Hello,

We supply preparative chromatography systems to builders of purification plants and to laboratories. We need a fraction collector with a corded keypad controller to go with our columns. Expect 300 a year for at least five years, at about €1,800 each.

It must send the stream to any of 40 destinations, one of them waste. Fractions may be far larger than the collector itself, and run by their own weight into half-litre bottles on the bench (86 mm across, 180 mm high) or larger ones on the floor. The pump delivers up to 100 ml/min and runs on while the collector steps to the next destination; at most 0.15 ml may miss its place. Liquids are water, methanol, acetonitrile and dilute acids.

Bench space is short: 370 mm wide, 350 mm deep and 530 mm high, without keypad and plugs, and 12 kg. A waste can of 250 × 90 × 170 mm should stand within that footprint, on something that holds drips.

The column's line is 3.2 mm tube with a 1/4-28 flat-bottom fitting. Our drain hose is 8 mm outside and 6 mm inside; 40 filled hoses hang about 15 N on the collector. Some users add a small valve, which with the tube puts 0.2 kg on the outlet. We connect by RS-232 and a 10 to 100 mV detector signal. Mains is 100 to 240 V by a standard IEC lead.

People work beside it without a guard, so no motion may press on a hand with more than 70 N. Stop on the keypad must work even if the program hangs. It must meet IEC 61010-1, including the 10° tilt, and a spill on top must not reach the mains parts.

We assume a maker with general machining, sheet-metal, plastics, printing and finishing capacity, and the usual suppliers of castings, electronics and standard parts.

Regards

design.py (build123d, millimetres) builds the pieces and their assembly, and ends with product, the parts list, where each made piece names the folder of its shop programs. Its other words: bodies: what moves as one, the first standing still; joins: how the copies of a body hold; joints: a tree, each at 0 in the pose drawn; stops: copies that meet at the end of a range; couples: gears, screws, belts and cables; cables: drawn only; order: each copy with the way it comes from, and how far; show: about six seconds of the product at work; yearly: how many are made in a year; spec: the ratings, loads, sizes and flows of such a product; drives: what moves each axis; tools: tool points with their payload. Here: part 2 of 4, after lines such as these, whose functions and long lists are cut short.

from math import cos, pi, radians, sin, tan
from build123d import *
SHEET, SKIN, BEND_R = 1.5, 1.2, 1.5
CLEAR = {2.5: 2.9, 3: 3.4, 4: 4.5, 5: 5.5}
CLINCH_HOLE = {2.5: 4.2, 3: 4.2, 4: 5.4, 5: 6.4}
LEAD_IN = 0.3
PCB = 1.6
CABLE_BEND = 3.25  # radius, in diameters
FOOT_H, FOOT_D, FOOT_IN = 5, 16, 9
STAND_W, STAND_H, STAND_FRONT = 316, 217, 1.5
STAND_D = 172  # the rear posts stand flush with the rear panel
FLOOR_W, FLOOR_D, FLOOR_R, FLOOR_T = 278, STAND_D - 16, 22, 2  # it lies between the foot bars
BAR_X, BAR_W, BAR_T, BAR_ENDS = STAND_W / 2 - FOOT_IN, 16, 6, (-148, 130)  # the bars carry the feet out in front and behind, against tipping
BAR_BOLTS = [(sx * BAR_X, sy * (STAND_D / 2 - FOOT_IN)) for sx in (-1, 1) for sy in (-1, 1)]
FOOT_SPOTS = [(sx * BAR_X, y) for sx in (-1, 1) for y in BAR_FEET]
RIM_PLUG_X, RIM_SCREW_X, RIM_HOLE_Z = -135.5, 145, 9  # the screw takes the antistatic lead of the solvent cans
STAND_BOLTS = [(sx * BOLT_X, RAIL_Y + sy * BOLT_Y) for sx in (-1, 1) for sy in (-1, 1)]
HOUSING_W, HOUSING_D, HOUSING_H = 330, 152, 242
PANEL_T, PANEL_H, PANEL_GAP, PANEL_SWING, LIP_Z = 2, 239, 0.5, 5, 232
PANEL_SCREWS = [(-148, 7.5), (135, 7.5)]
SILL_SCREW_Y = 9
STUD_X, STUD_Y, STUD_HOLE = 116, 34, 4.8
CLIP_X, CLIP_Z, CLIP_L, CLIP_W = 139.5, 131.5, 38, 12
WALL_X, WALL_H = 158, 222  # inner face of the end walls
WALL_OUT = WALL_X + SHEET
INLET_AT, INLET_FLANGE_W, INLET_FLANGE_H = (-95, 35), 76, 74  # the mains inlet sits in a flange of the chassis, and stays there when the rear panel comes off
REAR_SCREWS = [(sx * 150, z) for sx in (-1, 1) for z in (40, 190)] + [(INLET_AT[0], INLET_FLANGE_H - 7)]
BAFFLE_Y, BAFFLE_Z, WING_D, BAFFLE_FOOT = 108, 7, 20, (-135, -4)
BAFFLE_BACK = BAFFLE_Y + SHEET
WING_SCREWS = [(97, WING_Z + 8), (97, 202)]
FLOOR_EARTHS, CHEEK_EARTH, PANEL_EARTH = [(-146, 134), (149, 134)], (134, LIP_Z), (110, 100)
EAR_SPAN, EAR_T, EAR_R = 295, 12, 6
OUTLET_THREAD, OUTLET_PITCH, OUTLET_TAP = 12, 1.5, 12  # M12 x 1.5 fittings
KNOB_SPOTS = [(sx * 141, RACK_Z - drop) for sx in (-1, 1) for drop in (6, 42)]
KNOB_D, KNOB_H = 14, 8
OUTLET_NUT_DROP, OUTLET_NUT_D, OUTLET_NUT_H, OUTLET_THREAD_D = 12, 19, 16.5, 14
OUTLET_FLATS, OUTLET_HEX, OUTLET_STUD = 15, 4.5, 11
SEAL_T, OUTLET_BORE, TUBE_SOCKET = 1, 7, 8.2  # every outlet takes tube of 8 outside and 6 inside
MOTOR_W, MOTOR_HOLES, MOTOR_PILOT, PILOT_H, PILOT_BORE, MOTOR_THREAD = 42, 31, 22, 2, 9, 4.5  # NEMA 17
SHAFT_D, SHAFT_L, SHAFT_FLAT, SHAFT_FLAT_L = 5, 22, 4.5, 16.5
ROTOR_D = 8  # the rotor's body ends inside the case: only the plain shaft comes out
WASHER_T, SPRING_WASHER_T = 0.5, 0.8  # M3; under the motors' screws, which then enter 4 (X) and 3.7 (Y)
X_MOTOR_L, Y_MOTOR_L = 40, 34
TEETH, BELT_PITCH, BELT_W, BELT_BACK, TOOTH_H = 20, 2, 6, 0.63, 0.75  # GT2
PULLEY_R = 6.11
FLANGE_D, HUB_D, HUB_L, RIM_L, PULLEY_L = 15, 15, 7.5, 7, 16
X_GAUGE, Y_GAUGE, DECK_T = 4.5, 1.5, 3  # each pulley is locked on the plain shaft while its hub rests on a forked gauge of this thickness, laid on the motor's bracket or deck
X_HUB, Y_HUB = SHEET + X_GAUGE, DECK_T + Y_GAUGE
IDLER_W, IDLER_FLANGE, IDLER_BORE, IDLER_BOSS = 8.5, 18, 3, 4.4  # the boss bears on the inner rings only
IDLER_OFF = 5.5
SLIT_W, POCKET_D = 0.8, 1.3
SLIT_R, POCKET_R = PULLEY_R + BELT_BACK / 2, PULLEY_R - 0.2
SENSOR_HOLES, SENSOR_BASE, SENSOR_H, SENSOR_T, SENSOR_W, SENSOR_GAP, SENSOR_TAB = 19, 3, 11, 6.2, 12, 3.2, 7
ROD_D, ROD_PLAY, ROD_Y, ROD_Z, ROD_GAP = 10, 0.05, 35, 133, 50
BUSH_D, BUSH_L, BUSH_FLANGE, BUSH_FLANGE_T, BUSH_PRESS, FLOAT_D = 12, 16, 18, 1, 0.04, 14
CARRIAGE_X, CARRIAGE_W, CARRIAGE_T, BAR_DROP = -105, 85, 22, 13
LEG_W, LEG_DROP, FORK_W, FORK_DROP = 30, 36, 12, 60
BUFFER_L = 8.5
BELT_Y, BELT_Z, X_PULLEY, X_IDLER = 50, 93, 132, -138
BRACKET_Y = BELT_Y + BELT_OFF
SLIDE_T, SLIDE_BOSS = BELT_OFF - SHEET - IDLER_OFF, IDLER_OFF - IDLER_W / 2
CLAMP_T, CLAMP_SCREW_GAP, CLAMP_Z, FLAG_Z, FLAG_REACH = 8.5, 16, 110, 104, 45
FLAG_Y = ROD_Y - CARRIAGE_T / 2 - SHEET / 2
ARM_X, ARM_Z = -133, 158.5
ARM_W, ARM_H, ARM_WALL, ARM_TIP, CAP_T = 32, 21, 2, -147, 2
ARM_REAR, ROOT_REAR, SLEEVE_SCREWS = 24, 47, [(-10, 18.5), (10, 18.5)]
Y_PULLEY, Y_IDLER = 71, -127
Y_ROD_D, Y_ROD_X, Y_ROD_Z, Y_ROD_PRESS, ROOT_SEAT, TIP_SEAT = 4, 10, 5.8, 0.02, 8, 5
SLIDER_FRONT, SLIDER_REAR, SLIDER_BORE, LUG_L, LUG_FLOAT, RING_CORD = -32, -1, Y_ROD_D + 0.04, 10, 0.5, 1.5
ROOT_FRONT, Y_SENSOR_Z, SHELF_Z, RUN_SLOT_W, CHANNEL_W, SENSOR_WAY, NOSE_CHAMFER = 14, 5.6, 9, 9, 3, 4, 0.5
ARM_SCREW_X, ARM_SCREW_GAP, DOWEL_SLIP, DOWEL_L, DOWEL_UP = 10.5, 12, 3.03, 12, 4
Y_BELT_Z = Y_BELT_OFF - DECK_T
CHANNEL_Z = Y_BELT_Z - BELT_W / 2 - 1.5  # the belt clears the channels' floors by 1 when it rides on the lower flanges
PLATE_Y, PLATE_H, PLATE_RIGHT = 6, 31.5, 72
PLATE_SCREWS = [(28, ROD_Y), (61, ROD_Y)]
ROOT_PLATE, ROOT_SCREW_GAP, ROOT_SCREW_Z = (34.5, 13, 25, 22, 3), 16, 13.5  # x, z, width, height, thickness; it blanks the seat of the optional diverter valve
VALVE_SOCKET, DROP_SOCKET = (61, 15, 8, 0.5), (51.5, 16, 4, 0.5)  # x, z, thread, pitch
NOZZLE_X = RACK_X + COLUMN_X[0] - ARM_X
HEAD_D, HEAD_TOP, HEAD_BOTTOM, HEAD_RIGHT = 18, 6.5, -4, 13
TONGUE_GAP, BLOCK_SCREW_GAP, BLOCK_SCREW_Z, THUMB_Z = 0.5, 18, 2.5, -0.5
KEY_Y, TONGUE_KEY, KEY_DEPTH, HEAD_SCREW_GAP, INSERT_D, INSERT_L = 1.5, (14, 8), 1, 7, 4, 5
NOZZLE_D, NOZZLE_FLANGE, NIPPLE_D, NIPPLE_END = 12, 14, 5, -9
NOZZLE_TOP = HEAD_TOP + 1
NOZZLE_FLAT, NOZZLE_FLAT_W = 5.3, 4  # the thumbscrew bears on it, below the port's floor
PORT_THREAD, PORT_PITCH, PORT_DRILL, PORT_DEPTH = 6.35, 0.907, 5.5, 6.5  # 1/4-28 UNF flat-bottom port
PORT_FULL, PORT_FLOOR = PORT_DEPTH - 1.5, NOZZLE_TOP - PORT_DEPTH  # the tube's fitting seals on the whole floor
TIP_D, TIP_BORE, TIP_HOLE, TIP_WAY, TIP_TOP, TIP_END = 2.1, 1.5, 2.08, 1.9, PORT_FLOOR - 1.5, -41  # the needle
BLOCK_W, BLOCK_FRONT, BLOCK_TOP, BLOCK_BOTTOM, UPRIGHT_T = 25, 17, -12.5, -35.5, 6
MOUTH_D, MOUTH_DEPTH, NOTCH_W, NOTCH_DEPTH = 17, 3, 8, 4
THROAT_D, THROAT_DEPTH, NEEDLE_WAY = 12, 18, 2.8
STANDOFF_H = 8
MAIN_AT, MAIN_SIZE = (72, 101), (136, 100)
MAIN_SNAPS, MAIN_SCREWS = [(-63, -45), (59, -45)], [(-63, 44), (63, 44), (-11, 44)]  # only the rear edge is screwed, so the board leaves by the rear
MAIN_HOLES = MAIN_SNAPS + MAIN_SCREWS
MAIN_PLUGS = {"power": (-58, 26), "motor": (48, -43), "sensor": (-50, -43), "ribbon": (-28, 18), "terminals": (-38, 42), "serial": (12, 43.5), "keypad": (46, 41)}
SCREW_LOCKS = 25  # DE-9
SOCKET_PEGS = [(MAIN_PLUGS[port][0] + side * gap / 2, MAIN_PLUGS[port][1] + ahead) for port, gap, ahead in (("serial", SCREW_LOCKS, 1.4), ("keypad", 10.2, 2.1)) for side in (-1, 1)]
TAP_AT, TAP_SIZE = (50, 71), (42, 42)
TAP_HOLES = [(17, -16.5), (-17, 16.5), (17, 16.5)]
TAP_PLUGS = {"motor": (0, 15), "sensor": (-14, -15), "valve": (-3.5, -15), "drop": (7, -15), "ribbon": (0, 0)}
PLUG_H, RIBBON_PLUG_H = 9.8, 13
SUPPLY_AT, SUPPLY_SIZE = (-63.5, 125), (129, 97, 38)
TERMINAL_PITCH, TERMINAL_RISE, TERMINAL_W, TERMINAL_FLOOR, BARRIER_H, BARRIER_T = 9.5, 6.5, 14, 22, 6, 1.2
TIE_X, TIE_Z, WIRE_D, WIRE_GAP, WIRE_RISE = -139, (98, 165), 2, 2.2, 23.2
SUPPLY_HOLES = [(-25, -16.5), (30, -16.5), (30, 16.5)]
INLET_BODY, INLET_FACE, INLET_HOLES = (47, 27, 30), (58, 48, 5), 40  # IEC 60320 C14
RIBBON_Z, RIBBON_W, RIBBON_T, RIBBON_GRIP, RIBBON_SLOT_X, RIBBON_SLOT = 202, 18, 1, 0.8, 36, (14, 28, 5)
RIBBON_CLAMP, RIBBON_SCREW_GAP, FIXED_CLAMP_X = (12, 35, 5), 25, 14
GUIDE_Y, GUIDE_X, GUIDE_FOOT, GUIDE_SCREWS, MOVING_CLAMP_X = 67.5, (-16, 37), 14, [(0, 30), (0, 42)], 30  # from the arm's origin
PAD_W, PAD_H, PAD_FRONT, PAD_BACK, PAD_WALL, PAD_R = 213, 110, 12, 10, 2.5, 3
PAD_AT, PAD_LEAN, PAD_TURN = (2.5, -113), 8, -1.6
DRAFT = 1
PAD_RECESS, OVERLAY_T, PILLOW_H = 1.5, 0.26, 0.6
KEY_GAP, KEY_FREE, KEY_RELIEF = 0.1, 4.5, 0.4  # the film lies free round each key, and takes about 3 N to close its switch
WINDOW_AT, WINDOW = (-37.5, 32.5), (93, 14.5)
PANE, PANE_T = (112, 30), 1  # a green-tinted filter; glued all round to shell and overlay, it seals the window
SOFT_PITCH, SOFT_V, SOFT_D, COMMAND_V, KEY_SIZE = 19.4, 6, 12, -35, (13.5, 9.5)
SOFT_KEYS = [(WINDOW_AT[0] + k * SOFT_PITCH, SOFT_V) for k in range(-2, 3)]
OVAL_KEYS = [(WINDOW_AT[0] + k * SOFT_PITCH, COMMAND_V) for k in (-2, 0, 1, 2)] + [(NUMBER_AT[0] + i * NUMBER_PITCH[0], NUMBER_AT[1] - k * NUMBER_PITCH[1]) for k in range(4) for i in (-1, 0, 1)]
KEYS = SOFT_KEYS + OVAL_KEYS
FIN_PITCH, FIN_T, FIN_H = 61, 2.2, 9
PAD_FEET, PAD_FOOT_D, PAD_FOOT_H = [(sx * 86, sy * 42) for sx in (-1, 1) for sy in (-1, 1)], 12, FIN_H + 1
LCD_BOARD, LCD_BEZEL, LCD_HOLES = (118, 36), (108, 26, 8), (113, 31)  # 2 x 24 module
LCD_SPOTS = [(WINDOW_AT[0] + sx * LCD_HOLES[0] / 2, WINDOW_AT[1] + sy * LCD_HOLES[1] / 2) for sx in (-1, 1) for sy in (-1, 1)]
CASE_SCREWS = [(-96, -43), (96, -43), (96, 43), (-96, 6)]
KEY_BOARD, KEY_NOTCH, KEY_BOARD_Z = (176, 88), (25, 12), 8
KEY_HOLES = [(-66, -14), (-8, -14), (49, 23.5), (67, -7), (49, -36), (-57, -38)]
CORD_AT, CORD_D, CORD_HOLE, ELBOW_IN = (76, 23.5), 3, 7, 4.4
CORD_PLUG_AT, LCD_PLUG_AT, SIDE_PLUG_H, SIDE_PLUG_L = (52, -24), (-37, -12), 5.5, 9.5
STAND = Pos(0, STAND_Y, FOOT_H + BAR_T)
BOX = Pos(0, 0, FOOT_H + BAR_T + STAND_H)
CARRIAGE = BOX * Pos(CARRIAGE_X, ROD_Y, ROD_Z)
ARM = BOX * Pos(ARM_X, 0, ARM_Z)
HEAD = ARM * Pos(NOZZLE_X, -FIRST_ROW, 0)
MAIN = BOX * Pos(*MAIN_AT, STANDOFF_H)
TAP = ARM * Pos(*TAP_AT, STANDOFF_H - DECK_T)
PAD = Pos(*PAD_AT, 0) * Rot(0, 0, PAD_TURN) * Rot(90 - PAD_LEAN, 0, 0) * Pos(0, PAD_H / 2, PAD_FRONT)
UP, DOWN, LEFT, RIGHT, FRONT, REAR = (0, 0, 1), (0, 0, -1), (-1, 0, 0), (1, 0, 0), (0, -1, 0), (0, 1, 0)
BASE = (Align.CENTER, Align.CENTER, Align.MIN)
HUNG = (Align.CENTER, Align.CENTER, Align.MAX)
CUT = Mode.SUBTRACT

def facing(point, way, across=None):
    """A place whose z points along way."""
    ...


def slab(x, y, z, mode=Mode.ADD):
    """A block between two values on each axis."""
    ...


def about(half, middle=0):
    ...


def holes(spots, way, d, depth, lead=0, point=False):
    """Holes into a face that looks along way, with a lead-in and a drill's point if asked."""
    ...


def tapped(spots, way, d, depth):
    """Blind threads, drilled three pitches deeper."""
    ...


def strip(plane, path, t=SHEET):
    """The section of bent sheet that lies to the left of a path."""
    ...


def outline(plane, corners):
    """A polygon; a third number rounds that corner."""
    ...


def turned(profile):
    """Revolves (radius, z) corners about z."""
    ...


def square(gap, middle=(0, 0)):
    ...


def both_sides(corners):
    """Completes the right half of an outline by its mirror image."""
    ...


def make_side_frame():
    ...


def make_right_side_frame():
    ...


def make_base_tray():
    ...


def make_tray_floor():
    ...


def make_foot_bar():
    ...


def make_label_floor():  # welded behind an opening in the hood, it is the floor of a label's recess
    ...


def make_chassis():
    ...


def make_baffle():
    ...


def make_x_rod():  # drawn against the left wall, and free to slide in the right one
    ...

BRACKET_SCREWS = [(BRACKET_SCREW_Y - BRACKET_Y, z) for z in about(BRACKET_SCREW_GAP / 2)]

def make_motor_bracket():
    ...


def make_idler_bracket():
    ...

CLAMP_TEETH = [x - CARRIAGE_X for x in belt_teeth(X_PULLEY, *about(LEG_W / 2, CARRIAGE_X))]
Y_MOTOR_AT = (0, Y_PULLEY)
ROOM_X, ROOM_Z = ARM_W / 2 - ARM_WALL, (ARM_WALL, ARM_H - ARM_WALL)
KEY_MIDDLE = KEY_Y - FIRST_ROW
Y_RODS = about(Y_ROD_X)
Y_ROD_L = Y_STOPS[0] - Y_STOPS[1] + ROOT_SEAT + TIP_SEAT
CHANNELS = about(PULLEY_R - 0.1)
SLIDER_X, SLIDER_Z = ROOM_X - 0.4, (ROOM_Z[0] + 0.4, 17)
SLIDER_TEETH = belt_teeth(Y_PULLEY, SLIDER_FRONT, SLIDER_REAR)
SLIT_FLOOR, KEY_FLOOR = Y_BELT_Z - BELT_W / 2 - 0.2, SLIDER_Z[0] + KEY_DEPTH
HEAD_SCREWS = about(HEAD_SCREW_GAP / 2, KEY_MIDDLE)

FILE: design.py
def make_slider():  # a long bore runs on the left rod, and a short slot on the right one takes the roll
    side, lug = CHANNELS[1] + CHANNEL_W / 2 - 0.3, SLIDER_FRONT + LUG_L
    plan = [(-SLIDER_X, SLIDER_FRONT), (SLIDER_X, SLIDER_FRONT), (SLIDER_X, lug), (side, lug), (side, SLIDER_REAR), (-SLIDER_X, SLIDER_REAR)]
    with BuildPart() as slider:
        extrude(outline(Plane.XY.offset(SLIDER_Z[0]), plan), SLIDER_Z[1] - SLIDER_Z[0], dir=UP)
        slab((CHANNELS[1] - CHANNEL_W / 2, SLIDER_X), (SLIDER_FRONT, SLIDER_REAR), (SHELF_Z, ARM_H), CUT)
        slab(about(CHANNEL_W / 2, CHANNELS[1]), (SLIDER_FRONT, SLIDER_REAR), (CHANNEL_Z, SHELF_Z), CUT)  # under the belt's free run
        slab(about(1), (SLIDER_REAR, ROOT_FRONT - SENSOR_H + 3), (SLIDER_Z[0], SHELF_Z))  # vane for the home sensor
        slab(about(SLIT_W / 2, -SLIT_R), (SLIDER_FRONT, SLIDER_REAR), (SLIT_FLOOR, ARM_H), CUT)
        holes([(-POCKET_R, y, SLIDER_Z[1]) for y in SLIDER_TEETH], UP, POCKET_D, SLIDER_Z[1] - SLIT_FLOOR)
        holes([(Y_RODS[0], SLIDER_FRONT, Y_ROD_Z)], FRONT, SLIDER_BORE, SLIDER_REAR - SLIDER_FRONT, lead=LEAD_IN)
        with BuildSketch(Plane.XZ.offset(-SLIDER_FRONT)):
            with Locations((Y_RODS[1], Y_ROD_Z)):
                SlotCenterToCenter(LUG_FLOAT, SLIDER_BORE)
        extrude(amount=LUG_L, dir=REAR, mode=CUT)
        with BuildSketch(Plane.XY.offset(SLIDER_Z[0])):  # groove that locates the head's key
            with Locations((0, KEY_MIDDLE - TONGUE_KEY[0] / 2)):
                SlotOverall(2 * TONGUE_KEY[0] + 0.1, TONGUE_KEY[1] + 0.1, rotation=90)
        extrude(amount=KEY_DEPTH, mode=CUT)
        holes([(0, y, KEY_FLOOR) for y in HEAD_SCREWS], DOWN, INSERT_D, INSERT_L + 1.5, point=True)
    return slider.part


GUIDE_Z = RIBBON_Z - ARM_Z


def make_ribbon_guide():  # carries the ribbon's clamp, and backs its moving run
    low, high = about(RIBBON_CLAMP[1] / 2, GUIDE_Z)
    with BuildPart() as guide:
        extrude(strip(Plane.YZ, [(ARM_REAR + 1, ROOM_Z[1]), (GUIDE_Y, ROOM_Z[1]), (GUIDE_Y, GUIDE_Z)]), GUIDE_FOOT / 2, both=True)
        blade = [(x, z, 3) for x, z in ((GUIDE_X[0], low), (GUIDE_X[1], low), (GUIDE_X[1], high), (GUIDE_X[0], high))]
        extrude(outline(Plane.XZ.offset(-GUIDE_Y), blade), SHEET, dir=FRONT)
        holes([(x, y, ROOM_Z[1]) for x, y in GUIDE_SCREWS], DOWN, CLEAR[3], SHEET)
        holes([(MOVING_CLAMP_X, GUIDE_Y, z) for z in about(RIBBON_SCREW_GAP / 2, GUIDE_Z)], REAR, CLINCH_HOLE[3], SHEET)
    return guide.part


def make_ribbon_clamp():  # screwed down on its lands, it squeezes the ribbon by a fifth
    w, h, t = RIBBON_CLAMP
    with BuildPart() as clamp:
        with BuildSketch():
            RectangleRounded(w, h, 2)
            with GridLocations(0, RIBBON_SCREW_GAP, 1, 2):
                Circle(CLEAR[3] / 2, mode=CUT)
        extrude(amount=t)
        slab(about(w / 2), about(RIBBON_W / 2 + 0.25), (0, RIBBON_GRIP), CUT)
    return clamp.part


def make_connector_plate():
    left, gap = -ARM_W / 2, ARM_W / 2 + 1
    with BuildPart() as plate:
        extrude(strip(Plane.YZ.offset(gap), [(PLATE_Y, PLATE_H), (PLATE_Y, 0), (ROD_Y + 8, 0)]), PLATE_RIGHT - gap, dir=RIGHT)
        slab((left, gap), (PLATE_Y, PLATE_Y + SHEET), (ARM_H + 0.5, PLATE_H))
        holes([(x, y, 0) for x, y in PLATE_SCREWS], DOWN, CLEAR[3], SHEET)
        holes([(x, PLATE_Y, ROOT_SCREW_Z) for x in about(ROOT_SCREW_GAP / 2, ROOT_PLATE[0])], FRONT, CLINCH_HOLE[3], SHEET)
        for x, z, thread, _ in (VALVE_SOCKET, DROP_SOCKET):
            holes([(x, PLATE_Y, z)], FRONT, thread + 0.2, SHEET)
    return plate.part


def make_root_plate():
    with BuildPart() as plate:
        with BuildSketch():
            RectangleRounded(*ROOT_PLATE[2:4], 0.5)
            with Locations(*[(x, ROOT_SCREW_Z - ROOT_PLATE[1]) for x in about(ROOT_SCREW_GAP / 2)]):
                Circle(CLEAR[3] / 2, mode=CUT)
        extrude(amount=ROOT_PLATE[4])
    return plate.part


# ---------------------------------------------------------------- head
KEY_AT = -NOZZLE_X
BURR_X, BURR_D = 4.8, 4


def make_head_bracket():
    side = ARM_W / 2 + TONGUE_GAP - NOZZLE_X
    with BuildPart() as bracket:
        slab((side, HEAD_RIGHT), about(HEAD_D / 2), (HEAD_BOTTOM, HEAD_TOP))
        slab((KEY_AT - 5.5, side), about(HEAD_D / 2), (HEAD_BOTTOM, -TONGUE_GAP))
        with BuildSketch(Plane.XY.offset(-TONGUE_GAP)):  # reaches the slider through the arm's slot
            with Locations((KEY_AT, KEY_Y)):
                SlotOverall(*TONGUE_KEY, rotation=90)
        extrude(amount=TONGUE_GAP + KEY_FLOOR)
        holes([(0, 0, HEAD_TOP)], UP, NOZZLE_D, HEAD_TOP - HEAD_BOTTOM, lead=LEAD_IN)
        holes([(BURR_X, 0, HEAD_TOP)], UP, BURR_D, HEAD_TOP - HEAD_BOTTOM)  # keeps the thread's burr off the nozzle
        holes([(KEY_AT, y, HEAD_BOTTOM) for y in about(HEAD_SCREW_GAP / 2, KEY_Y)], DOWN, CLEAR[3], KEY_FLOOR - HEAD_BOTTOM)
        holes([(HEAD_RIGHT, 0, THUMB_Z)], RIGHT, 3, HEAD_RIGHT)
        tapped([(x, HEAD_D / 2, BLOCK_SCREW_Z) for x in about(BLOCK_SCREW_GAP / 2)], REAR, 3, 5)
    return bracket.part


def make_head_block():
    """A guard that steadies the needle against a knock; the needle stands out below it, and stays the only wetted way."""
    rear = HEAD_D / 2 + UPRIGHT_T
    with BuildPart() as block:
        slab(about(BLOCK_W / 2), (-BLOCK_FRONT, rear), (BLOCK_BOTTOM, BLOCK_TOP))
        slab(about(BLOCK_W / 2), (HEAD_D / 2, rear), (BLOCK_TOP, HEAD_TOP))
        fillet(block.edges().filter_by(Axis.Z).group_by(Axis.Y)[0], 1)
        holes([(0, 0, BLOCK_TOP)], UP, MOUTH_D, MOUTH_DEPTH, point=True)
        holes([(0, 0, BLOCK_TOP)], UP, THROAT_D, THROAT_DEPTH, point=True)
        holes([(0, 0, BLOCK_TOP)], UP, NEEDLE_WAY, BLOCK_TOP - BLOCK_BOTTOM)
        slab(about(NOTCH_W / 2), (-BLOCK_FRONT, 0), (BLOCK_TOP - NOTCH_DEPTH, BLOCK_TOP), CUT)
        holes([(x, rear, BLOCK_SCREW_Z) for x in about(BLOCK_SCREW_GAP / 2)], REAR, CLEAR[3], UPRIGHT_T)
    return block.part


def make_nozzle():
    r, nipple = (NOZZLE_D - ROD_PLAY) / 2, NIPPLE_D / 2
    with BuildPart() as nozzle:
        turned([(0, NOZZLE_TOP), (NOZZLE_FLANGE / 2, NOZZLE_TOP), (NOZZLE_FLANGE / 2, HEAD_TOP), (r, HEAD_TOP), (r, HEAD_BOTTOM + 0.5), (r - 0.5, HEAD_BOTTOM),
                (nipple, HEAD_BOTTOM), (nipple, NIPPLE_END + 0.5), (nipple - 0.5, NIPPLE_END), (0, NIPPLE_END)])
        slab((NOZZLE_FLAT, r), about(r), about(NOZZLE_FLAT_W / 2, THUMB_Z), CUT)
        holes([(0, 0, NOZZLE_TOP)], UP, PORT_THREAD, PORT_FULL)
        holes([(0, 0, NOZZLE_TOP)], UP, PORT_DRILL, PORT_DEPTH)
        holes([(0, 0, NOZZLE_TOP)], UP, TIP_WAY, NOZZLE_TOP - TIP_TOP)
        holes([(0, 0, NIPPLE_END)], DOWN, TIP_HOLE, TIP_TOP - NIPPLE_END, lead=LEAD_IN)
    return nozzle.part


def make_nozzle_tip():
    with BuildPart() as tip:
        with BuildSketch(Plane.XY.offset(TIP_END)):
            Circle(TIP_D / 2)
            Circle(TIP_BORE / 2, mode=CUT)
        extrude(amount=TIP_TOP - TIP_END)
    return tip.part


# ---------------------------------------------------------------- keypad
PAD_FLOOR = PAD_RECESS + PAD_WALL
PAD_DEPTH = PAD_FRONT + PAD_BACK
LCD_Z = PAD_RECESS + PANE_T + 0.2 + LCD_BEZEL[2]
LIP_H, GATE_LAND, GATE_W, FRONT_GATE, BACK_GATE = 2, 1.6, 10, -12, 12
GATE_RELIEF = (about(GATE_W / 2 + 1, FRONT_GATE), (-PAD_H / 2, -PAD_H / 2 + PAD_WALL / 2 + 0.1), (-PAD_FRONT - 0.3, -PAD_FRONT))


def tapered(inset, z, height, angle, mode=Mode.ADD, blend=0):
    """The case's outline, drawn in by inset at z, narrowing by angle over height; blend rounds the far edge."""
    shrink = abs(height) * tan(radians(angle))
    with BuildPart(mode=Mode.PRIVATE) as prism:
        with BuildSketch(Plane.XY.offset(z)):
            RectangleRounded(PAD_W - 2 * inset, PAD_H - 2 * inset, max(PAD_R - inset, 0.5 + blend + shrink))
        extrude(amount=height, taper=angle)
        if blend:
            fillet(prism.edges().group_by(Axis.Z)[-1 if height > 0 else 0], blend)
    add(prism.part, mode=mode)


def posts(spots, z, height, d, mode=Mode.ADD):
    """Drafted bosses or cored holes, d across at z, narrowing over height."""
    with Locations(*[facing((x, y, z), UP if height > 0 else DOWN) for x, y in spots]):
        Cone(d / 2, d / 2 - abs(height) * tan(radians(DRAFT)), abs(height), align=BASE, mode=mode)


def key_shapes(z, more):
    with BuildSketch(Plane.XY.offset(z)) as keys:
        with Locations(*SOFT_KEYS):
            Circle(SOFT_D / 2 + more)
        with Locations(*OVAL_KEYS):
            SlotOverall(KEY_SIZE[0] + 2 * more, KEY_SIZE[1] + 2 * more)
    return keys.sketch


def make_keypad_front():
    with BuildPart() as shell:
        tapered(0, -PAD_FRONT, PAD_FRONT, DRAFT)
        tapered(PAD_WALL, 0, -PAD_RECESS, DRAFT, CUT)
        tapered(PAD_WALL, -PAD_FRONT, PAD_FRONT - PAD_FLOOR, DRAFT, CUT, blend=0.7)
        tapered(PAD_WALL / 2, -PAD_FRONT, LIP_H + 0.2, DRAFT, CUT)  # rebate for the back's lip
        posts(CASE_SCREWS, -PAD_FLOOR, PAD_FLOOR - PAD_FRONT, 6)
        posts(LCD_SPOTS, -PAD_FLOOR, PAD_FLOOR - LCD_Z, 4.6)
        posts(KEY_HOLES, -PAD_FLOOR, PAD_FLOOR - KEY_BOARD_Z, 4.8)
        posts(CASE_SCREWS, -PAD_FRONT, PAD_FRONT - PAD_FLOOR + 0.5, 2.4, CUT)
        posts(LCD_SPOTS, -LCD_Z, 6, 1.8, CUT)
        posts(KEY_HOLES, -KEY_BOARD_Z, 5.4, 1.8, CUT)
        with BuildSketch(Plane.XY.offset(-PAD_RECESS)):  # openings for display and switches
            with Locations(WINDOW_AT):
                RectangleRounded(LCD_BEZEL[0] + 0.5, LCD_BEZEL[1] + 0.5, 0.8)
            with Locations(*KEYS):
                Circle(2.5)
        extrude(amount=-PAD_WALL, mode=CUT)
        with BuildSketch(Plane.XY.offset(-PAD_RECESS)):  # rebate for the pane
            with Locations(WINDOW_AT):
                RectangleRounded(PANE[0] + 0.6, PANE[1] + 0.6, 1.3)
        extrude(amount=-PANE_T, mode=CUT)
        extrude(key_shapes(-PAD_RECESS, KEY_FREE), -KEY_RELIEF, mode=CUT)
    return shell.part


def make_display_pane():
    with BuildPart() as pane:
        with BuildSketch():
            RectangleRounded(*PANE, 1)
        extrude(amount=PANE_T)
    return pane.part


def make_keypad_back():
    slope = tan(radians(PAD_LEAN))
    foot, top = -PAD_H / 2 + PAD_BACK * slope, PAD_H / 2 - PAD_BACK * slope - 0.3
    with BuildPart() as shell:
        tapered(GATE_LAND * slope, -PAD_FRONT, -GATE_LAND, 0)  # a straight land for the gate
        tapered(GATE_LAND * slope, -PAD_FRONT - GATE_LAND, GATE_LAND - PAD_BACK, PAD_LEAN)
        tapered(PAD_WALL / 2 + 0.15, -PAD_FRONT, LIP_H, DRAFT)
        for x in (-FIN_PITCH, 0, FIN_PITCH):  # stood up, it leans on the ends of the fins
            fin = [(foot, -PAD_DEPTH), (foot + FIN_H * slope, -PAD_DEPTH - FIN_H), (top - 0.3, -PAD_DEPTH - FIN_H), (top, -PAD_DEPTH)]
            side = extrude(outline(Plane.YZ.offset(x), fin), FIN_T, both=True, mode=Mode.PRIVATE)
            thin = FIN_T / 2 - FIN_H * tan(radians(DRAFT))
            wedge = [(x + u, z) for u, z in both_sides([(thin, -PAD_DEPTH - FIN_H), (FIN_T / 2, -PAD_DEPTH)])]
            add(side & extrude(outline(Plane.XZ, wedge), PAD_H, both=True, mode=Mode.PRIVATE))
        tapered(PAD_WALL, -PAD_FRONT + LIP_H, -LIP_H, 0, CUT)
        tapered(PAD_WALL, -PAD_FRONT, PAD_WALL - PAD_BACK, PAD_LEAN, CUT, blend=0.7)
        slab(*GATE_RELIEF, CUT)  # room for the mark of the front's gate
        posts(CASE_SCREWS, PAD_WALL - PAD_DEPTH, PAD_BACK - PAD_WALL, 10)
        posts(CASE_SCREWS, -PAD_DEPTH, PAD_BACK - PAD_WALL, 6.6, CUT)
        holes([(x, y, -PAD_FRONT) for x, y in CASE_SCREWS], UP, 3.2, PAD_WALL)
        holes([(*CORD_AT, -PAD_DEPTH)], DOWN, CORD_HOLE, PAD_WALL)
    return shell.part


OVERLAY = (PAD_W - 2 * PAD_WALL - 0.8, PAD_H - 2 * PAD_WALL - 0.8)
OVERLAY_INSET = OVERLAY_T * tan(radians(22.5))


def pillows(z, less=0, mode=Mode.ADD):
    """The embossed keys, rising from z."""
    extrude(key_shapes(z, -less), PILLOW_H, taper=45, mode=mode)


def make_key_overlay():
    with BuildPart() as overlay:
        with BuildSketch():
            Rectangle(*OVERLAY)
            with Locations(WINDOW_AT):
                RectangleRounded(*WINDOW, 1.2, mode=CUT)
        extrude(amount=OVERLAY_T)
        pillows(OVERLAY_T)
        pillows(0, OVERLAY_INSET, CUT)
    return overlay.part


# ---------------------------------------------------------------- circuit boards
def rectangle(size, r=2):
    return both_sides([(size[0] / 2, -size[1] / 2, r), (size[0] / 2, size[1] / 2, r)])


MAIN_OUTLINE, TAP_OUTLINE = rectangle(MAIN_SIZE), rectangle(TAP_SIZE)
KEY_OUTLINE = rectangle(KEY_BOARD)[:2] + [(KEY_NOTCH[0], KEY_BOARD[1] / 2, 2), (*KEY_NOTCH, 2), (-KEY_BOARD[0] / 2, KEY_NOTCH[1], 2), rectangle(KEY_BOARD)[3]]


def make_board(corners, spots, d):
    with BuildPart() as board:
        extrude(outline(Plane.XY, corners), PCB, dir=UP)
        holes([(x, y, PCB) for x, y in spots], UP, d, PCB)
    return board.part


def make_main_board():
    return make_board(MAIN_OUTLINE, MAIN_HOLES + SOCKET_PEGS, 3.2)


def make_carriage_board():
    return make_board(TAP_OUTLINE, TAP_HOLES, 3.2)


def make_key_board():
    return make_board(KEY_OUTLINE, KEY_HOLES, 2.7)


# ---------------------------------------------------------------- bought: fasteners
HEADS = {("cap", 3): (5.5, 3), ("cap", 4): (7, 4), ("button", 2.5): (4.7, 1.35), ("button", 3): (5.7, 1.65), ("button", 4): (7.6, 2.2), ("button", 5): (9.5, 2.75),
         ("pan", 2.2): (4.2, 1.8), ("pan", 2.9): (5.5, 2.4), ("pan", 3): (5.6, 2.4), ("pan", 4): (8, 3.1)}


def make_screw(kind, d, length):
    across, high = HEADS[kind, d]
    r, c = across / 2, 0.12 * d
    crown = {"cap": [(r, high, 0.3)], "button": [(r, 0.2 * high), (0.55 * r, high, 0.5 * r)], "pan": [(r, high, 0.55 * high)]}[kind]
    with BuildPart() as screw:
        turned([(0, -length), (d / 2 - c, -length), (d / 2, c - length), (d / 2, 0), (r, 0), *crown, (0, high)])
        with BuildSketch(Plane.XY.offset(high)):
            if kind == "pan":
                Rectangle(0.5 * across, 0.2 * d)
                Rectangle(0.2 * d, 0.5 * across)
            else:
                RegularPolygon((0.4 if kind == "cap" else 0.3) * d, 6, major_radius=False)
        extrude(amount=-0.55 * high, mode=CUT)
    return screw.part


def make_ring(outside, bore, length):
    with BuildPart() as ring:
        Cylinder(outside / 2, length, align=BASE)
        Hole(bore / 2)
    return ring.part


def make_insert():
    with BuildPart() as insert:
        Cylinder(INSERT_D / 2, INSERT_L, align=HUNG)
        Hole(1.5)
    return insert.part


def make_set_screw():
    with BuildPart() as screw:
        turned([(0, 0), (1.5, 0), (1.5, -3.64), (1.15, -4), (0, -4)])
        with BuildSketch():
            RegularPolygon(0.75, 6, major_radius=False)
        extrude(amount=-1.5, mode=CUT)
    return screw.part


def make_nut(d=4, flats=7, high=3.2):
    with BuildPart() as nut:
        with BuildSketch():
            RegularPolygon(flats / 2, 6, major_radius=False)
            Circle(d / 2, mode=CUT)
        extrude(amount=high)
    return nut.part


def make_clinch_nut(d):
    body, high = {2.5: (6.3, 1.5), 3: (6.3, 1.5), 4: (7.9, 2), 5: (8.7, 2)}[d]
    with BuildPart() as nut:
        turned([(d / 2, -0.9), (CLINCH_HOLE[d] / 2, -0.9), (CLINCH_HOLE[d] / 2, 0), (body / 2, 0), (body / 2, high), (d / 2, high)])
    return nut.part


def make_ring_nut(thread):
    r = 0.55 * thread + 1
    with BuildPart() as nut:
        turned([(thread / 2, 0), (r, 0), (r, 3), (thread / 2, 3)])
        slab(about(0.5), about(r), (2.2, 3), CUT)
    return nut.part


def make_snap_post():
    r, collar, seat = 2.1, 0.8, STANDOFF_H - SHEET
    top = seat + PCB
    with BuildPart() as post:
        turned([*barb(STUD_HOLE, SHEET), (3.5, 0), (3.5, collar), (r, collar), (r, seat), (1.55, seat), (1.55, top), (1.8, top + 0.15), (1.2, top + 2.4), (0, top + 2.4)])
        slab(about(0.8), about(r), (collar, top + 3), CUT)
        for side in (-1, 1):  # flats let the closed barb through the hole
            slab(about(r), (side, side * r), (seat, top + 3), CUT)
    return post.part


def make_pin(d, length):
    with BuildPart() as pin:
        Cylinder(d / 2, length, align=BASE)
        chamfer(pin.edges().filter_by(GeomType.CIRCLE).sort_by(Axis.Z)[-1], 0.1 * d)
    return pin.part


def make_o_ring(bore, cord):
    with BuildPart() as ring:
        Torus((bore + cord) / 2, cord / 2)
    return ring.part


def make_earth_tag():
    with BuildPart() as tag:
        Cylinder(4.5, 0.8, align=BASE)
        slab((-9, 9), (-2, 2), (0, 0.8))
        for x in about(8.6):
            slab(about(0.4, x), (-2, 2), (0, 9))
        Hole(2.15)
    return tag.part


def make_foot():
    with BuildPart() as foot:
        turned([(0, -FOOT_H), (FOOT_D / 2 - 0.5, -FOOT_H, 0.5), (FOOT_D / 2, 0), (2, 0), (2, 6), (0, 6)])
    return foot.part


def make_pad_foot():
    with BuildPart() as foot:
        Cone(0.42 * PAD_FOOT_D, PAD_FOOT_D / 2, PAD_FOOT_H, align=HUNG)
    return foot.part


def barb(hole, sheet):
    """The profile of a stem that snaps through a sheet."""
    r = hole / 2
    return [(0, -sheet - 3), (r - 0.8, -sheet - 3), (r + 0.4, -sheet - 0.4), (r + 0.4, -sheet), (r - 0.05, -sheet), (r - 0.05, 0)]


def make_rim_plug():
    with BuildPart() as plug:
        turned([*barb(5, SHEET), (4.5, 0), (4.5, 1.5, 1), (0, 1.5)])
    return plug.part


def make_top_clip():
    with BuildPart() as clip:
        turned([*barb(STUD_HOLE, SKIN), (2.8, 0), (2.8, 0.9), (9.5, 0.6), (9.5, 1.4), (3, 2.2), (0, 2.2)])
        extrude(outline(Plane.YZ, both_sides([(3.5, 1.5), (3.5, 8, 2.5)])), 1.5, both=True)
        holes([(1.5, 0, 4.8)], RIGHT, 3.4, 3)
    return clip.part


def make_wire_tie():
    with BuildPart() as tie:
        turned([*barb(STUD_HOLE, SHEET), (5, 0), (5, 1.5), (2, 1.5), (2, WIRE_RISE - 2), (0, WIRE_RISE - 2)])
        slab(about(WIRE_GAP + 1.2), about(2), about(2.4, WIRE_RISE))
        slab(about(WIRE_GAP), about(2), about(WIRE_GAP / 2, WIRE_RISE), CUT)
    return tie.part


def make_flat_clip():
    half = CLIP_L / 2
    with BuildPart() as clip:
        extrude(outline(Plane.YZ, [(half, 0), (half, 1.5), (3 - half, 1.5), (3 - half, 5.5), (half - 5, 6.5), (half - 5, 3), (half - 3.5, 3), (half - 3.5, 8, 1.2), (1.5 - half, 7, 1.5), (1.5 - half, 1.5), (-half, 1.5), (-half, 0)]), CLIP_W / 2, both=True)
    return clip.part


def make_knob():
    with BuildPart() as knob:
        turned([(0, -18), (1.6, -18), (2, -17.6), (2, 0), (KNOB_D / 2, 0), (KNOB_D / 2, KNOB_H, 0.8), (KNOB_D / 2 - 2.5, KNOB_H), (KNOB_D / 2 - 3, KNOB_H - 0.4), (0, KNOB_H - 0.4)])
        with Locations((0, 0, 0.8)), PolarLocations(KNOB_D / 2 + 0.2, 20):
            Cylinder(0.5, KNOB_H - 2, align=BASE, mode=CUT)
    return knob.part


def make_thumb_cap():
    with BuildPart() as cap:
        turned([(2.75, 0), (6.5, 0), (6.5, 5, 1.2), (0, 5), (0, 3), (2.75, 3)])
        with PolarLocations(6.7, 18):
            Cylinder(0.5, 3.6, align=BASE, mode=CUT)
    return cap.part


def make_outlet():
    stud, r, end = OUTLET_THREAD / 2, OUTLET_THREAD_D / 2, SEAL_T - OUTLET_NUT_DROP - 10
    with BuildPart() as outlet:
        turned([(OUTLET_BORE / 2, OUTLET_STUD), (stud - 0.8, OUTLET_STUD), (stud, OUTLET_STUD - 0.8), (stud, -OUTLET_HEX), (r, -OUTLET_HEX), (r, end),
                (TUBE_SOCKET / 2, end), (TUBE_SOCKET / 2, -7), (OUTLET_BORE / 2, -7)])
        with BuildSketch():
            RegularPolygon(OUTLET_FLATS / 2, 6, major_radius=False)
            Circle(OUTLET_BORE / 2, mode=CUT)
        extrude(amount=-OUTLET_HEX)
    return outlet.part


def make_outlet_nut():
    r = OUTLET_NUT_D / 2
    with BuildPart() as nut:
        turned([(OUTLET_THREAD_D / 2, 0), (r, 0), (r, 1 - OUTLET_NUT_H), (r - 1, -OUTLET_NUT_H), (TUBE_SOCKET / 2, -OUTLET_NUT_H), (TUBE_SOCKET / 2, -10), (OUTLET_THREAD_D / 2, -10)])
        with Locations((0, 0, -2)), PolarLocations(r, 12):
            Box(1.8, 2.8, OUTLET_NUT_H, align=HUNG, mode=CUT)
    return nut.part


# ---------------------------------------------------------------- bought: drive
def make_stator(length):
    with BuildPart() as motor:
        for top, bottom, corner in ((0, -8, 3), (-8, 9 - length, 6), (9 - length, -length, 3)):
            with BuildSketch(Plane.XY.offset(top)) as plan:
                Rectangle(MOTOR_W, MOTOR_W)
                chamfer(plan.vertices(), corner)
            extrude(amount=bottom - top)
        Cylinder(MOTOR_PILOT / 2, PILOT_H, align=BASE)
        holes([(0, 0, PILOT_H)], UP, PILOT_BORE, PILOT_H)
        holes([(0, 0, 0)], UP, ROTOR_D + 0.1, length - 3)
        holes([(x, y, 0) for x, y in square(MOTOR_HOLES)], UP, 3, MOTOR_THREAD)
    return motor.part


def make_rotor(length):
    with BuildPart() as rotor:
        turned([(0, 3.05 - length), (ROTOR_D / 2, 3.05 - length), (ROTOR_D / 2, 0), (SHAFT_D / 2, 0), (SHAFT_D / 2, SHAFT_L - 0.4), (SHAFT_D / 2 - 0.4, SHAFT_L), (0, SHAFT_L)])
        slab((SHAFT_FLAT - SHAFT_D / 2, SHAFT_D), about(SHAFT_D), (SHAFT_L - SHAFT_FLAT_L, SHAFT_L), CUT)
    return rotor.part


def make_pulley():
    with BuildPart() as pulley:
        turned([(SHAFT_D / 2, 0), (HUB_D / 2, 0), (HUB_D / 2, HUB_L), (PULLEY_R, HUB_L), (PULLEY_R, HUB_L + RIM_L), (FLANGE_D / 2, HUB_L + RIM_L), (FLANGE_D / 2, PULLEY_L), (SHAFT_D / 2, PULLEY_L)])
        with Locations((0, 0, HUB_L)), PolarLocations(POCKET_R, TEETH):
            Cylinder(POCKET_D / 2, RIM_L, align=BASE, mode=CUT)
        holes([(HUB_D / 2, 0, HUB_L / 2)], RIGHT, 3, HUB_D / 2)
    return pulley.part


def make_idler():
    half, inside = IDLER_W / 2, RIM_L / 2
    with BuildPart() as idler:
        turned([(IDLER_BOSS / 2 + 0.2, -half), (IDLER_FLANGE / 2, -half), (IDLER_FLANGE / 2, -inside), (PULLEY_R, -inside), (PULLEY_R, inside), (IDLER_FLANGE / 2, inside), (IDLER_FLANGE / 2, half),
                (IDLER_BOSS, half), (IDLER_BOSS, half - 0.4), (IDLER_BOSS / 2 + 0.2, half - 0.4)])
        with PolarLocations(POCKET_R, TEETH):
            Cylinder(POCKET_D / 2, RIM_L, mode=CUT)
    return idler.part


def make_bush():
    r, c = (BUSH_D + BUSH_PRESS) / 2, LEAD_IN
    with BuildPart() as bush:
        turned([(ROD_D / 2 + c, BUSH_FLANGE_T), (ROD_D / 2, BUSH_FLANGE_T - c), (ROD_D / 2, c - BUSH_L), (ROD_D / 2 + c, -BUSH_L), (r - c, -BUSH_L), (r, 2 * c - BUSH_L), (r, 0), (BUSH_FLANGE / 2, 0), (BUSH_FLANGE / 2, BUSH_FLANGE_T)])
    return bush.part


def make_y_rod():
    with BuildPart() as rod:
        Cylinder(Y_ROD_D / 2, Y_ROD_L, align=BASE)
        chamfer(rod.edges().filter_by(GeomType.CIRCLE), LEAD_IN)
    return rod.part

def make_belt(span, clamp, held):
    """Pulley at the origin, idler span away along -x; on the +y run, only the teeth in held lie between the clamp's ends."""
    tooth = [(0, -0.55), (-TOOTH_H, -0.28), (-TOOTH_H, 0.28), (0, 0.55)]
    steps = [-k * BELT_PITCH for k in range(span // BELT_PITCH + 1)]
    spots = [Pos(x, PULLEY_R) * Rot(0, 0, 90) for x in steps if x in held or not clamp[0] - 1 < x < clamp[1] + 1]
    spots += [Pos(x, -PULLEY_R) * Rot(0, 0, -90) for x in steps]
    spots += [Pos(x, 0) * Rot(0, 0, turn + k * 360 / TEETH) * Pos(PULLEY_R, 0) for x, turn in ((0, -90), (-span, 90)) for k in range(1, TEETH // 2)]
    with BuildPart() as belt:
        with BuildSketch():
            with Locations((-span / 2, 0)):
                SlotCenterToCenter(span, 2 * (PULLEY_R + BELT_BACK))
                SlotCenterToCenter(span, 2 * PULLEY_R, mode=CUT)
            with Locations(*spots):
                Polygon(*[(x + 0.05 * (x == 0), y) for x, y in tooth[::-1]], align=None)
        extrude(amount=BELT_W / 2, both=True)
    return belt.part


def make_sensor(tabs):
    """A slotted light barrier on a base that reaches out to its screw holes."""
    with BuildPart() as sensor:
        with BuildSketch():
            Rectangle(SENSOR_W, SENSOR_T)
            for tab in tabs:
                SlotArc(Edge.make_line((0, 0), tab), SENSOR_T)
            with Locations(*tabs):
                Circle(1.6, mode=CUT)
        extrude(amount=SENSOR_BASE)
        for side in (-1, 1):
            slab((side * SENSOR_GAP / 2, side * SENSOR_W / 2), about(SENSOR_T / 2), (SENSOR_BASE, SENSOR_H))
    return sensor.part


def make_supply():
    w, h, d = SUPPLY_SIZE
    with BuildPart() as supply:
        slab(about(w / 2), about(h / 2), (0, d))
        slab((-w / 2, TERMINAL_W - w / 2), about(h / 2), (TERMINAL_FLOOR, d), CUT)
        with Locations(((TERMINAL_W - w) / 2, -TERMINAL_RISE, TERMINAL_FLOOR)), GridLocations(0, TERMINAL_PITCH, 1, 6):
            Box(TERMINAL_W, BARRIER_T, BARRIER_H, align=BASE)
        with Locations((8, 0, d)), GridLocations(12, 28, 8, 3):
            Box(4, 22, 1, align=HUNG, mode=CUT)
        holes([(x, -z, 0) for x, z in SUPPLY_HOLES], DOWN, 3, 6)
    return supply.part


def make_terminal_cover():
    half = (5 * TERMINAL_PITCH + BARRIER_T) / 2
    with BuildPart() as cover:
        slab(about(TERMINAL_W / 2), about(half + 1), (1, BARRIER_H + 1))
        slab(about(TERMINAL_W / 2), about(half), (1, BARRIER_H), CUT)
    return cover.part


def make_inlet():
    w, h, d = INLET_BODY
    with BuildPart() as inlet:
        with BuildSketch():
            RectangleRounded(*INLET_FACE)
            with GridLocations(0, INLET_HOLES, 1, 2):
                Circle(CLEAR[3] / 2, mode=CUT)
        extrude(amount=2.5)
        slab(about(w / 2), about(h / 2), (-d, 0))
        extrude(outline(Plane.XY.offset(2.5), [(-18, -12), (-6, -12), (-6, 12), (-18, 12), (-22, 7), (-22, -7)]), 16, dir=DOWN, mode=CUT)
        for x, y in ((-12, -7), (-12, 7), (-16, 0)):
            slab(about(2, x), about(1, y), (-13.5, -1))
        slab((-3, 6), (-12, 12), (2.5, 3.5))  # fuse drawer
        extrude(outline(Plane.YZ.offset(9), [(-9, 2.5), (9, 2.5), (9, 7), (0, 4.5), (-9, 4)]), 12, dir=RIGHT)  # rocker
    return inlet.part


def make_plug(ways):
    """A shrouded header with its keyed plug in it."""
    half = (ways - 1) * 2.5 / 2
    with BuildPart() as plug:
        slab(about(half + 2.4), about(2.9), (0, 0.7 * PLUG_H))
        slab(about(half + 1.6), about(2.1), (0, PLUG_H))
        slab(about(0.6), (-2.9, -2.1), (0.3 * PLUG_H, 0.7 * PLUG_H), CUT)
    return plug.part


def make_side_plug(ways):
    """A header that lies flat, with its keyed plug in it; the wires leave toward +y."""
    with BuildPart() as plug:
        slab(about(ways + 1.95), (-1.5, 7.3), (0, SIDE_PLUG_H))
        slab(about(ways + 0.9), (7.3, SIDE_PLUG_L), (0.5, SIDE_PLUG_H - 0.5))
    return plug.part


def make_ribbon_plug():
    with BuildPart() as plug:
        slab(about(12.7), about(4.5), (0, 9))
        slab(about(11.2), about(3), (0, RIBBON_PLUG_H))
        slab(about(2.2), (-4.5, -3), (2, 9), CUT)
    return plug.part


def make_terminals():
    with BuildPart() as block:
        slab(about(19.8), (-1.2, 8), (0, 7.3))
        slab(about(19.45), (8, 17), (0.2, 11.3))
        with Locations((0, 13, 11.3)), GridLocations(3.81, 0, 10, 1):
            Cylinder(1.3, 2, align=HUNG, mode=CUT)
        with Locations((0, 17, 3)), GridLocations(3.81, 0, 10, 1):
            Box(2.6, 8, 2.8, mode=CUT)
    return block.part


def make_serial_socket():
    with BuildPart() as socket:
        slab(about(15.4), (-3, 7.4), (0, 12.6))
        extrude(outline(Plane.XZ.offset(-7.4), both_sides([(7.2, 2.4, 2), (8.6, 10.2, 2)])), 6.2, dir=REAR)
        holes([(k * 1.385, 13.6, 4.9 if k % 2 else 7.7) for k in range(-4, 5)], REAR, 1.1, 4)
        with BuildSketch(Plane.XZ.offset(-7.4)):  # screw locks, 4-40 UNC
            with Locations(*[(x, 6.3) for x in about(SCREW_LOCKS / 2)]):
                RegularPolygon(2.4, 6, major_radius=False)
                Circle(1.42, mode=CUT)
        extrude(amount=5, dir=REAR)
    return socket.part


def make_keypad_socket():
    with BuildPart() as socket:
        slab(about(6.6), (-8, 10), (0, 13))
        slab(about(4.9), (-1, 10), (3.1, 9.9), CUT)
        slab(about(1.7), (2, 8), (2, 3.1), CUT)
    return socket.part


def make_keypad_plug():
    with BuildPart() as plug:
        slab(about(4.85), (-1, 16), (3.15, 9.85))
        extrude(outline(Plane.YZ, [(3, 3.15), (7.95, 2.6), (7.95, 3.15)]), 1.6, both=True)
        slab(about(1.6), (11, 17), (2, 3.15))
    return plug.part


def make_socket(thread):
    r = thread / 2
    with BuildPart() as socket:
        turned([(0, -8), (r, -8), (r, 0), (1.25 * r, 0), (1.25 * r, 1.5, 0.4), (0.75 * r, 1.5), (0.75 * r, -4), (0.2 * r, -4), (0.2 * r, 0), (0, 0)])
    return socket.part


def make_display():
    with BuildPart() as display:
        slab(about(LCD_BOARD[0] / 2), about(LCD_BOARD[1] / 2), (-PCB, 0))
        with BuildSketch():
            RectangleRounded(*LCD_BEZEL[:2], 1)
        extrude(amount=LCD_BEZEL[2])
        holes([(x - WINDOW_AT[0], y - WINDOW_AT[1], 0) for x, y in LCD_SPOTS], UP, 2.6, PCB)
    return display.part


def make_key_switch():
    with BuildPart() as switch:
        Box(6, 6, 3.5, align=BASE)
        Cylinder(1.75, KEY_BOARD_Z - PAD_RECESS + PILLOW_H - KEY_GAP, align=BASE)
    return switch.part


def make_cord_bush():
    """Grips the cord and turns it through a right angle, below the height of the fins."""
    r, start = CORD_HOLE / 2, -ELBOW_IN
    elbow = Axis((0, -CABLE_BEND * CORD_D, start), RIGHT)
    with BuildPart() as bush:
        with BuildSketch(Plane.XY.offset(start)):
            Circle(CORD_D / 2 + 1)
        revolve(axis=elbow, revolution_arc=90)
        slab(about(r), about(r), (start, 0), CUT)
        turned([(0, -PAD_WALL - 1), (r + 0.5, -PAD_WALL - 1), (r + 0.5, -PAD_WALL), (r, -PAD_WALL), (r, 0), (r + 2, 0), (r + 2, 1.5), (0, 1.5)])
        with BuildSketch(Plane.XY.offset(start)):
            Circle(CORD_D / 2 - 0.15)
        revolve(axis=elbow, revolution_arc=90, mode=CUT)
    return bush.part


def make_edge_grommet():
    (w, h, r), lap = RIBBON_SLOT, 1.5
    with BuildPart() as grommet:
        with BuildSketch():
            RectangleRounded(w + 2 * lap, h + 2 * lap, r + lap)
            RectangleRounded(w - 2 * lap, h - 2 * lap, r - lap, mode=CUT)
        extrude(amount=SHEET / 2 + 1, both=True)
        with BuildSketch():
            Rectangle(2 * w, 2 * h)
            RectangleRounded(w, h, r, mode=CUT)
        extrude(amount=SHEET / 2, both=True, mode=CUT)
    return grommet.part


# ---------------------------------------------------------------- places that several copies share
ON_EDGE = Rot(90, 0, 0)
X_MOTOR = BOX * Pos(X_PULLEY, BRACKET_Y, BELT_Z) * ON_EDGE
Y_MOTOR = ARM * Pos(*Y_MOTOR_AT, -DECK_T) * Rot(0, 0, 90)
X_WHEEL = BOX * Pos(X_IDLER, BELT_Y, BELT_Z) * ON_EDGE
Y_WHEEL = ARM * Pos(0, Y_IDLER, Y_BELT_Z)
HUBS, WHEELS = (X_MOTOR * Pos(0, 0, X_HUB), Y_MOTOR * Pos(0, 0, Y_HUB)), (X_WHEEL, Y_WHEEL)
SLIDE = X_WHEEL * Pos(0, 0, -IDLER_OFF - SLIDE_T)
X_SENSOR = BOX * facing((-WALL_X, FLAG_Y, FLAG_Z), RIGHT)
Y_SENSOR = ARM * facing((0, ROOT_FRONT, Y_SENSOR_Z), FRONT)
CLAMP = CARRIAGE * Pos(0, CARRIAGE_T / 2, BELT_Z - ROD_Z) * ON_EDGE
FLAG = CARRIAGE * Pos(0, -CARRIAGE_T / 2, FLAG_Z - ROD_Z) * ON_EDGE
INLET = BOX * facing((INLET_AT[0], HOUSING_D, INLET_AT[1]), REAR)
EARTHS = [*[(BOX * Pos(x, y, SHEET) * Rot(0, 0, 90), SHEET) for x, y in FLOOR_EARTHS],  # seat of the tag, thickness of the sheet
          (BOX * facing((HOUSING_W / 2 - SKIN, *CHEEK_EARTH), LEFT), SKIN), (BOX * facing((PANEL_EARTH[0], HOUSING_D, PANEL_EARTH[1]), FRONT), PANEL_T)]
KEY_SIDE, PLUG_SIDE = -KEY_BOARD_Z, -KEY_BOARD_Z - PCB
THUMB = HEAD * facing((NOZZLE_FLAT + 10, 0, THUMB_Z), RIGHT)
SUPPLY = BOX * facing((SUPPLY_AT[0], BAFFLE_BACK, SUPPLY_AT[1]), REAR)
RIBBON_CLAMPS = (BOX * facing((FIXED_CLAMP_X, BAFFLE_Y, RIBBON_Z), FRONT), ARM * facing((MOVING_CLAMP_X, GUIDE_Y, GUIDE_Z), REAR))
CORD_PLUG, LCD_PLUG = PAD * facing((*CORD_PLUG_AT, PLUG_SIDE), DOWN, FRONT), PAD * facing((*LCD_PLUG_AT, PLUG_SIDE), DOWN, LEFT)
SIDES = ((-1, LEFT, RIGHT), (1, RIGHT, LEFT))  # sign, outward, inward
KNOB_PLACES = [BOX * facing((x, -EAR_T, z), FRONT) for x, z in KNOB_SPOTS]


def on_main(plug):
    return MAIN * Pos(*MAIN_PLUGS[plug], PCB)


def on_tap(plug):
    return TAP * Pos(*TAP_PLUGS[plug], PCB)


def spot(frame, x=0, y=0, z=0):
    return (frame * Pos(x, y, z)).position


if __name__ == "__main__":
    foot, foot_bar, nut, snap_post, pad_foot, label_floor = make_foot(), make_foot_bar(), make_nut(), make_snap_post(), make_pad_foot(), make_label_floor()
    clinch = {d: make_clinch_nut(d) for d in CLINCH_HOLE}
    pan = {length: make_screw("pan", 3, length) for length in (4, 5, 6, 8, 10, 12, 16)}
    button = {length: make_screw("button", 3, length) for length in (6, 8, 10, 12, 14)}
    stud, earth_tag, toothed_washer, seal = make_pin(4, 10), make_earth_tag(), make_ring(8, 4.3, 0.5), make_ring(OUTLET_FLATS, OUTLET_THREAD + 0.2, SEAL_T)
    button4, button5, rod_screw, rod_washer = make_screw("button", 4, 6), make_screw("button", 5, 6), make_screw("button", 4, 12), make_ring(9, 4.3, 0.8)
    panel_screw, arm_screw, case_screw, small_screw = make_screw("button", 2.5, 5), make_screw("cap", 3, 30), make_screw("pan", 2.9, 9.5), make_screw("pan", 2.2, 6.5)
    washer, spring_washer = make_ring(7, 3.2, WASHER_T), make_ring(6.2, 3.1, SPRING_WASHER_T)
    standoff, dowel, insert = make_ring(CLINCH_HOLE[3], 3, STANDOFF_H), make_pin(3, DOWEL_L), make_insert()
    o_ring, buffer = make_o_ring(Y_ROD_D - 0.5, RING_CORD), make_ring(BUSH_FLANGE, ROD_D + 0.5, BUFFER_L)
    x_rod, y_rod, bush, idler, idler_sleeve = make_x_rod(), make_y_rod(), make_bush(), make_idler(), make_ring(IDLER_BOSS, IDLER_BORE, IDLER_W)
    pulley, set_screw, top_clip, ribbon_clamp, wire_tie = make_pulley(), make_set_screw(), make_top_clip(), make_ribbon_clamp(), make_wire_tie()
    knob, outlet, outlet_nut, key_switch = make_knob(), make_outlet(), make_outlet_nut(), make_key_switch()
    plug2, plug3, plug4, ribbon_plug = make_plug(2), make_plug(3), make_plug(4), make_ribbon_plug()
    x_belt = make_belt(X_PULLEY - X_IDLER, about(LEG_W / 2, CARRIAGE_X - X_PULLEY), [x + CARRIAGE_X - X_PULLEY for x in CLAMP_TEETH])
    y_belt = make_belt(Y_PULLEY - Y_IDLER, (SLIDER_FRONT - Y_PULLEY, SLIDER_REAR - Y_PULLEY), [y - Y_PULLEY for y in SLIDER_TEETH])
    assembly = Compound(children=[
        STAND * make_base_tray(),  # Base tray-1
        STAND * Pos(0, 0, -FLOOR_T) * make_tray_floor(),  # Tray floor-1
        STAND * Pos(-STAND_W / 2, 0, 0) * make_side_frame(),  # Side frame-1
        STAND * Pos(STAND_W / 2, 0, 0) * make_right_side_frame(),  # Right side frame-1
        *[BOX * facing((x, y, -SHEET), DOWN) * clinch[5] for x, y in STAND_BOLTS],  # Stand nut
        *[STAND * Pos(x, 0, 0) * foot_bar for x in about(BAR_X)],  # Foot bar
        *[STAND * facing((x, y, -BAR_T), DOWN) * rod_screw for x, y in BAR_BOLTS],  # Foot bar screw
        *[STAND * Pos(x, y, -BAR_T) * foot for x, y in FOOT_SPOTS],  # Foot
        *[STAND * Pos(x, y, SHEET) * nut for x, y in BAR_BOLTS],  # Foot nut
        STAND * facing((RIM_PLUG_X, STAND_D / 2 - SHEET, RIM_HOLE_Z), FRONT) * make_rim_plug(),  # Rim plug-1
        STAND * facing((RIM_SCREW_X, STAND_D / 2, RIM_HOLE_Z), REAR) * clinch[3],  # Bonding nut-1
        STAND * facing((RIM_SCREW_X, STAND_D / 2 - SHEET, RIM_HOLE_Z), FRONT) * pan[4],  # Bonding screw-1
        BOX * make_chassis(),  # Chassis-1
        *[BOX * Pos(x, y, SHEET) * button5 for x, y in STAND_BOLTS],  # Stand screw
        *[BOX * facing((x, SKIN + SHEET, z), REAR) * clinch[4] for x, z in KNOB_SPOTS],  # Knob nut
        *[BOX * facing((x, HOUSING_D - SHEET, z), FRONT) * clinch[4] for x, z in REAR_SCREWS],  # Flange nut
        BOX * Pos(0, SILL_SCREW_Y, SHEET) * clinch[4],  # Sill nut-1
        *[BOX * facing((x, SKIN + SHEET, z), REAR) * clinch[2.5] for x, z in PANEL_SCREWS],  # Front nut
        *[X_SENSOR * facing((x, 0, -SHEET), DOWN) * clinch[3] for x in about(SENSOR_HOLES / 2)],  # Sensor nut
        *[MAIN * Pos(x, y, -STANDOFF_H) * standoff for x, y in MAIN_SCREWS],  # Main standoff
        *[MAIN * Pos(x, y, SHEET - STANDOFF_H) * snap_post for x, y in MAIN_SNAPS],  # Snap post
        *[seat * Pos(0, 0, -sheet) * stud for seat, sheet in EARTHS],  # Earth stud
        *[seat * earth_tag for seat, _ in EARTHS],  # Earth tag
        *[seat * Pos(0, 0, 0.8) * toothed_washer for seat, _ in EARTHS],  # Toothed washer
        *[seat * Pos(0, 0, 1.3) * nut for seat, _ in EARTHS],  # Earth nut
        MAIN * make_main_board(),  # Main board-1
        *[MAIN * Pos(x, y, PCB) * pan[6] for x, y in MAIN_SCREWS],  # Main board screw
        *[place * plug2 for place in (on_main("power"), on_tap("valve"))],  # Two-way plug
        *[place * plug3 for place in (on_main("sensor"), on_tap("sensor"), on_tap("drop"))],  # Three-way plug
        *[place * plug4 for place in (on_main("motor"), on_tap("motor"))],  # Motor plug
        *[place * ribbon_plug for place in (on_main("ribbon"), on_tap("ribbon"))],  # Ribbon plug
        on_main("terminals") * make_terminals(),  # Terminal block-1
        on_main("serial") * make_serial_socket(),  # Serial socket-1
        on_main("keypad") * make_keypad_socket(),  # Keypad socket-1
        on_main("keypad") * make_keypad_plug(),  # Keypad plug-1
        BOX * make_baffle(),  # Baffle-1
        *[BOX * facing((s * (WALL_X - SHEET), y, z), inward) * clinch[3] for s, _, inward in SIDES for y, z in WING_SCREWS],  # Baffle nut
        *[BOX * facing((s * WALL_OUT, y, z), outward) * pan[5] for s, outward, _ in SIDES for y, z in WING_SCREWS],  # Baffle screw
        SUPPLY * make_supply(),  # Power supply-1
        SUPPLY * Pos((TERMINAL_W - SUPPLY_SIZE[0]) / 2, -TERMINAL_RISE, TERMINAL_FLOOR) * make_terminal_cover(),  # Terminal cover-1
        *[BOX * facing((TIE_X, BAFFLE_BACK, z), REAR) * wire_tie for z in TIE_Z],  # Wire tie
        *[BOX * facing((SUPPLY_AT[0] + x, BAFFLE_Y, SUPPLY_AT[1] + z), FRONT) * pan[5] for x, z in SUPPLY_HOLES],  # Supply screw
        *[place * ribbon_clamp for place in RIBBON_CLAMPS],  # Ribbon clamp
        *[place * facing((0, y, -SHEET), DOWN) * clinch[3] for place in RIBBON_CLAMPS for y in about(RIBBON_SCREW_GAP / 2)],  # Ribbon nut
        *[place * Pos(0, y, RIBBON_CLAMP[2]) * pan[8] for place in RIBBON_CLAMPS for y in about(RIBBON_SCREW_GAP / 2)],  # Ribbon screw
        BOX * Pos(RIBBON_SLOT_X, BAFFLE_Y + SHEET / 2, RIBBON_Z) * ON_EDGE * make_edge_grommet(),  # Ribbon grommet-1
        BOX * Pos(X_PULLEY, BRACKET_Y, BELT_Z) * make_motor_bracket(),  # Motor bracket-1
        BOX * Pos(X_IDLER, BRACKET_Y, BELT_Z) * make_idler_bracket(),  # Idler bracket-1
        *[BOX * facing((s * (WALL_X - SHEET), BRACKET_Y + y, BELT_Z + z), inward) * clinch[4] for s, _, inward in SIDES for y, z in BRACKET_SCREWS],  # Bracket nut
        *[BOX * facing((s * WALL_OUT, BRACKET_Y + y, BELT_Z + z), outward) * button4 for s, outward, _ in SIDES for y, z in BRACKET_SCREWS],  # Bracket screw
        X_MOTOR * make_stator(X_MOTOR_L),  # X motor-1
        X_MOTOR * make_rotor(X_MOTOR_L),  # X rotor-1
        *[X_MOTOR * Pos(x, y, SHEET) * washer for x, y in square(MOTOR_HOLES)],  # X motor washer
        *[X_MOTOR * Pos(x, y, SHEET + WASHER_T) * pan[6] for x, y in square(MOTOR_HOLES)],  # X motor screw
        Y_MOTOR * make_stator(Y_MOTOR_L),  # Y motor-1
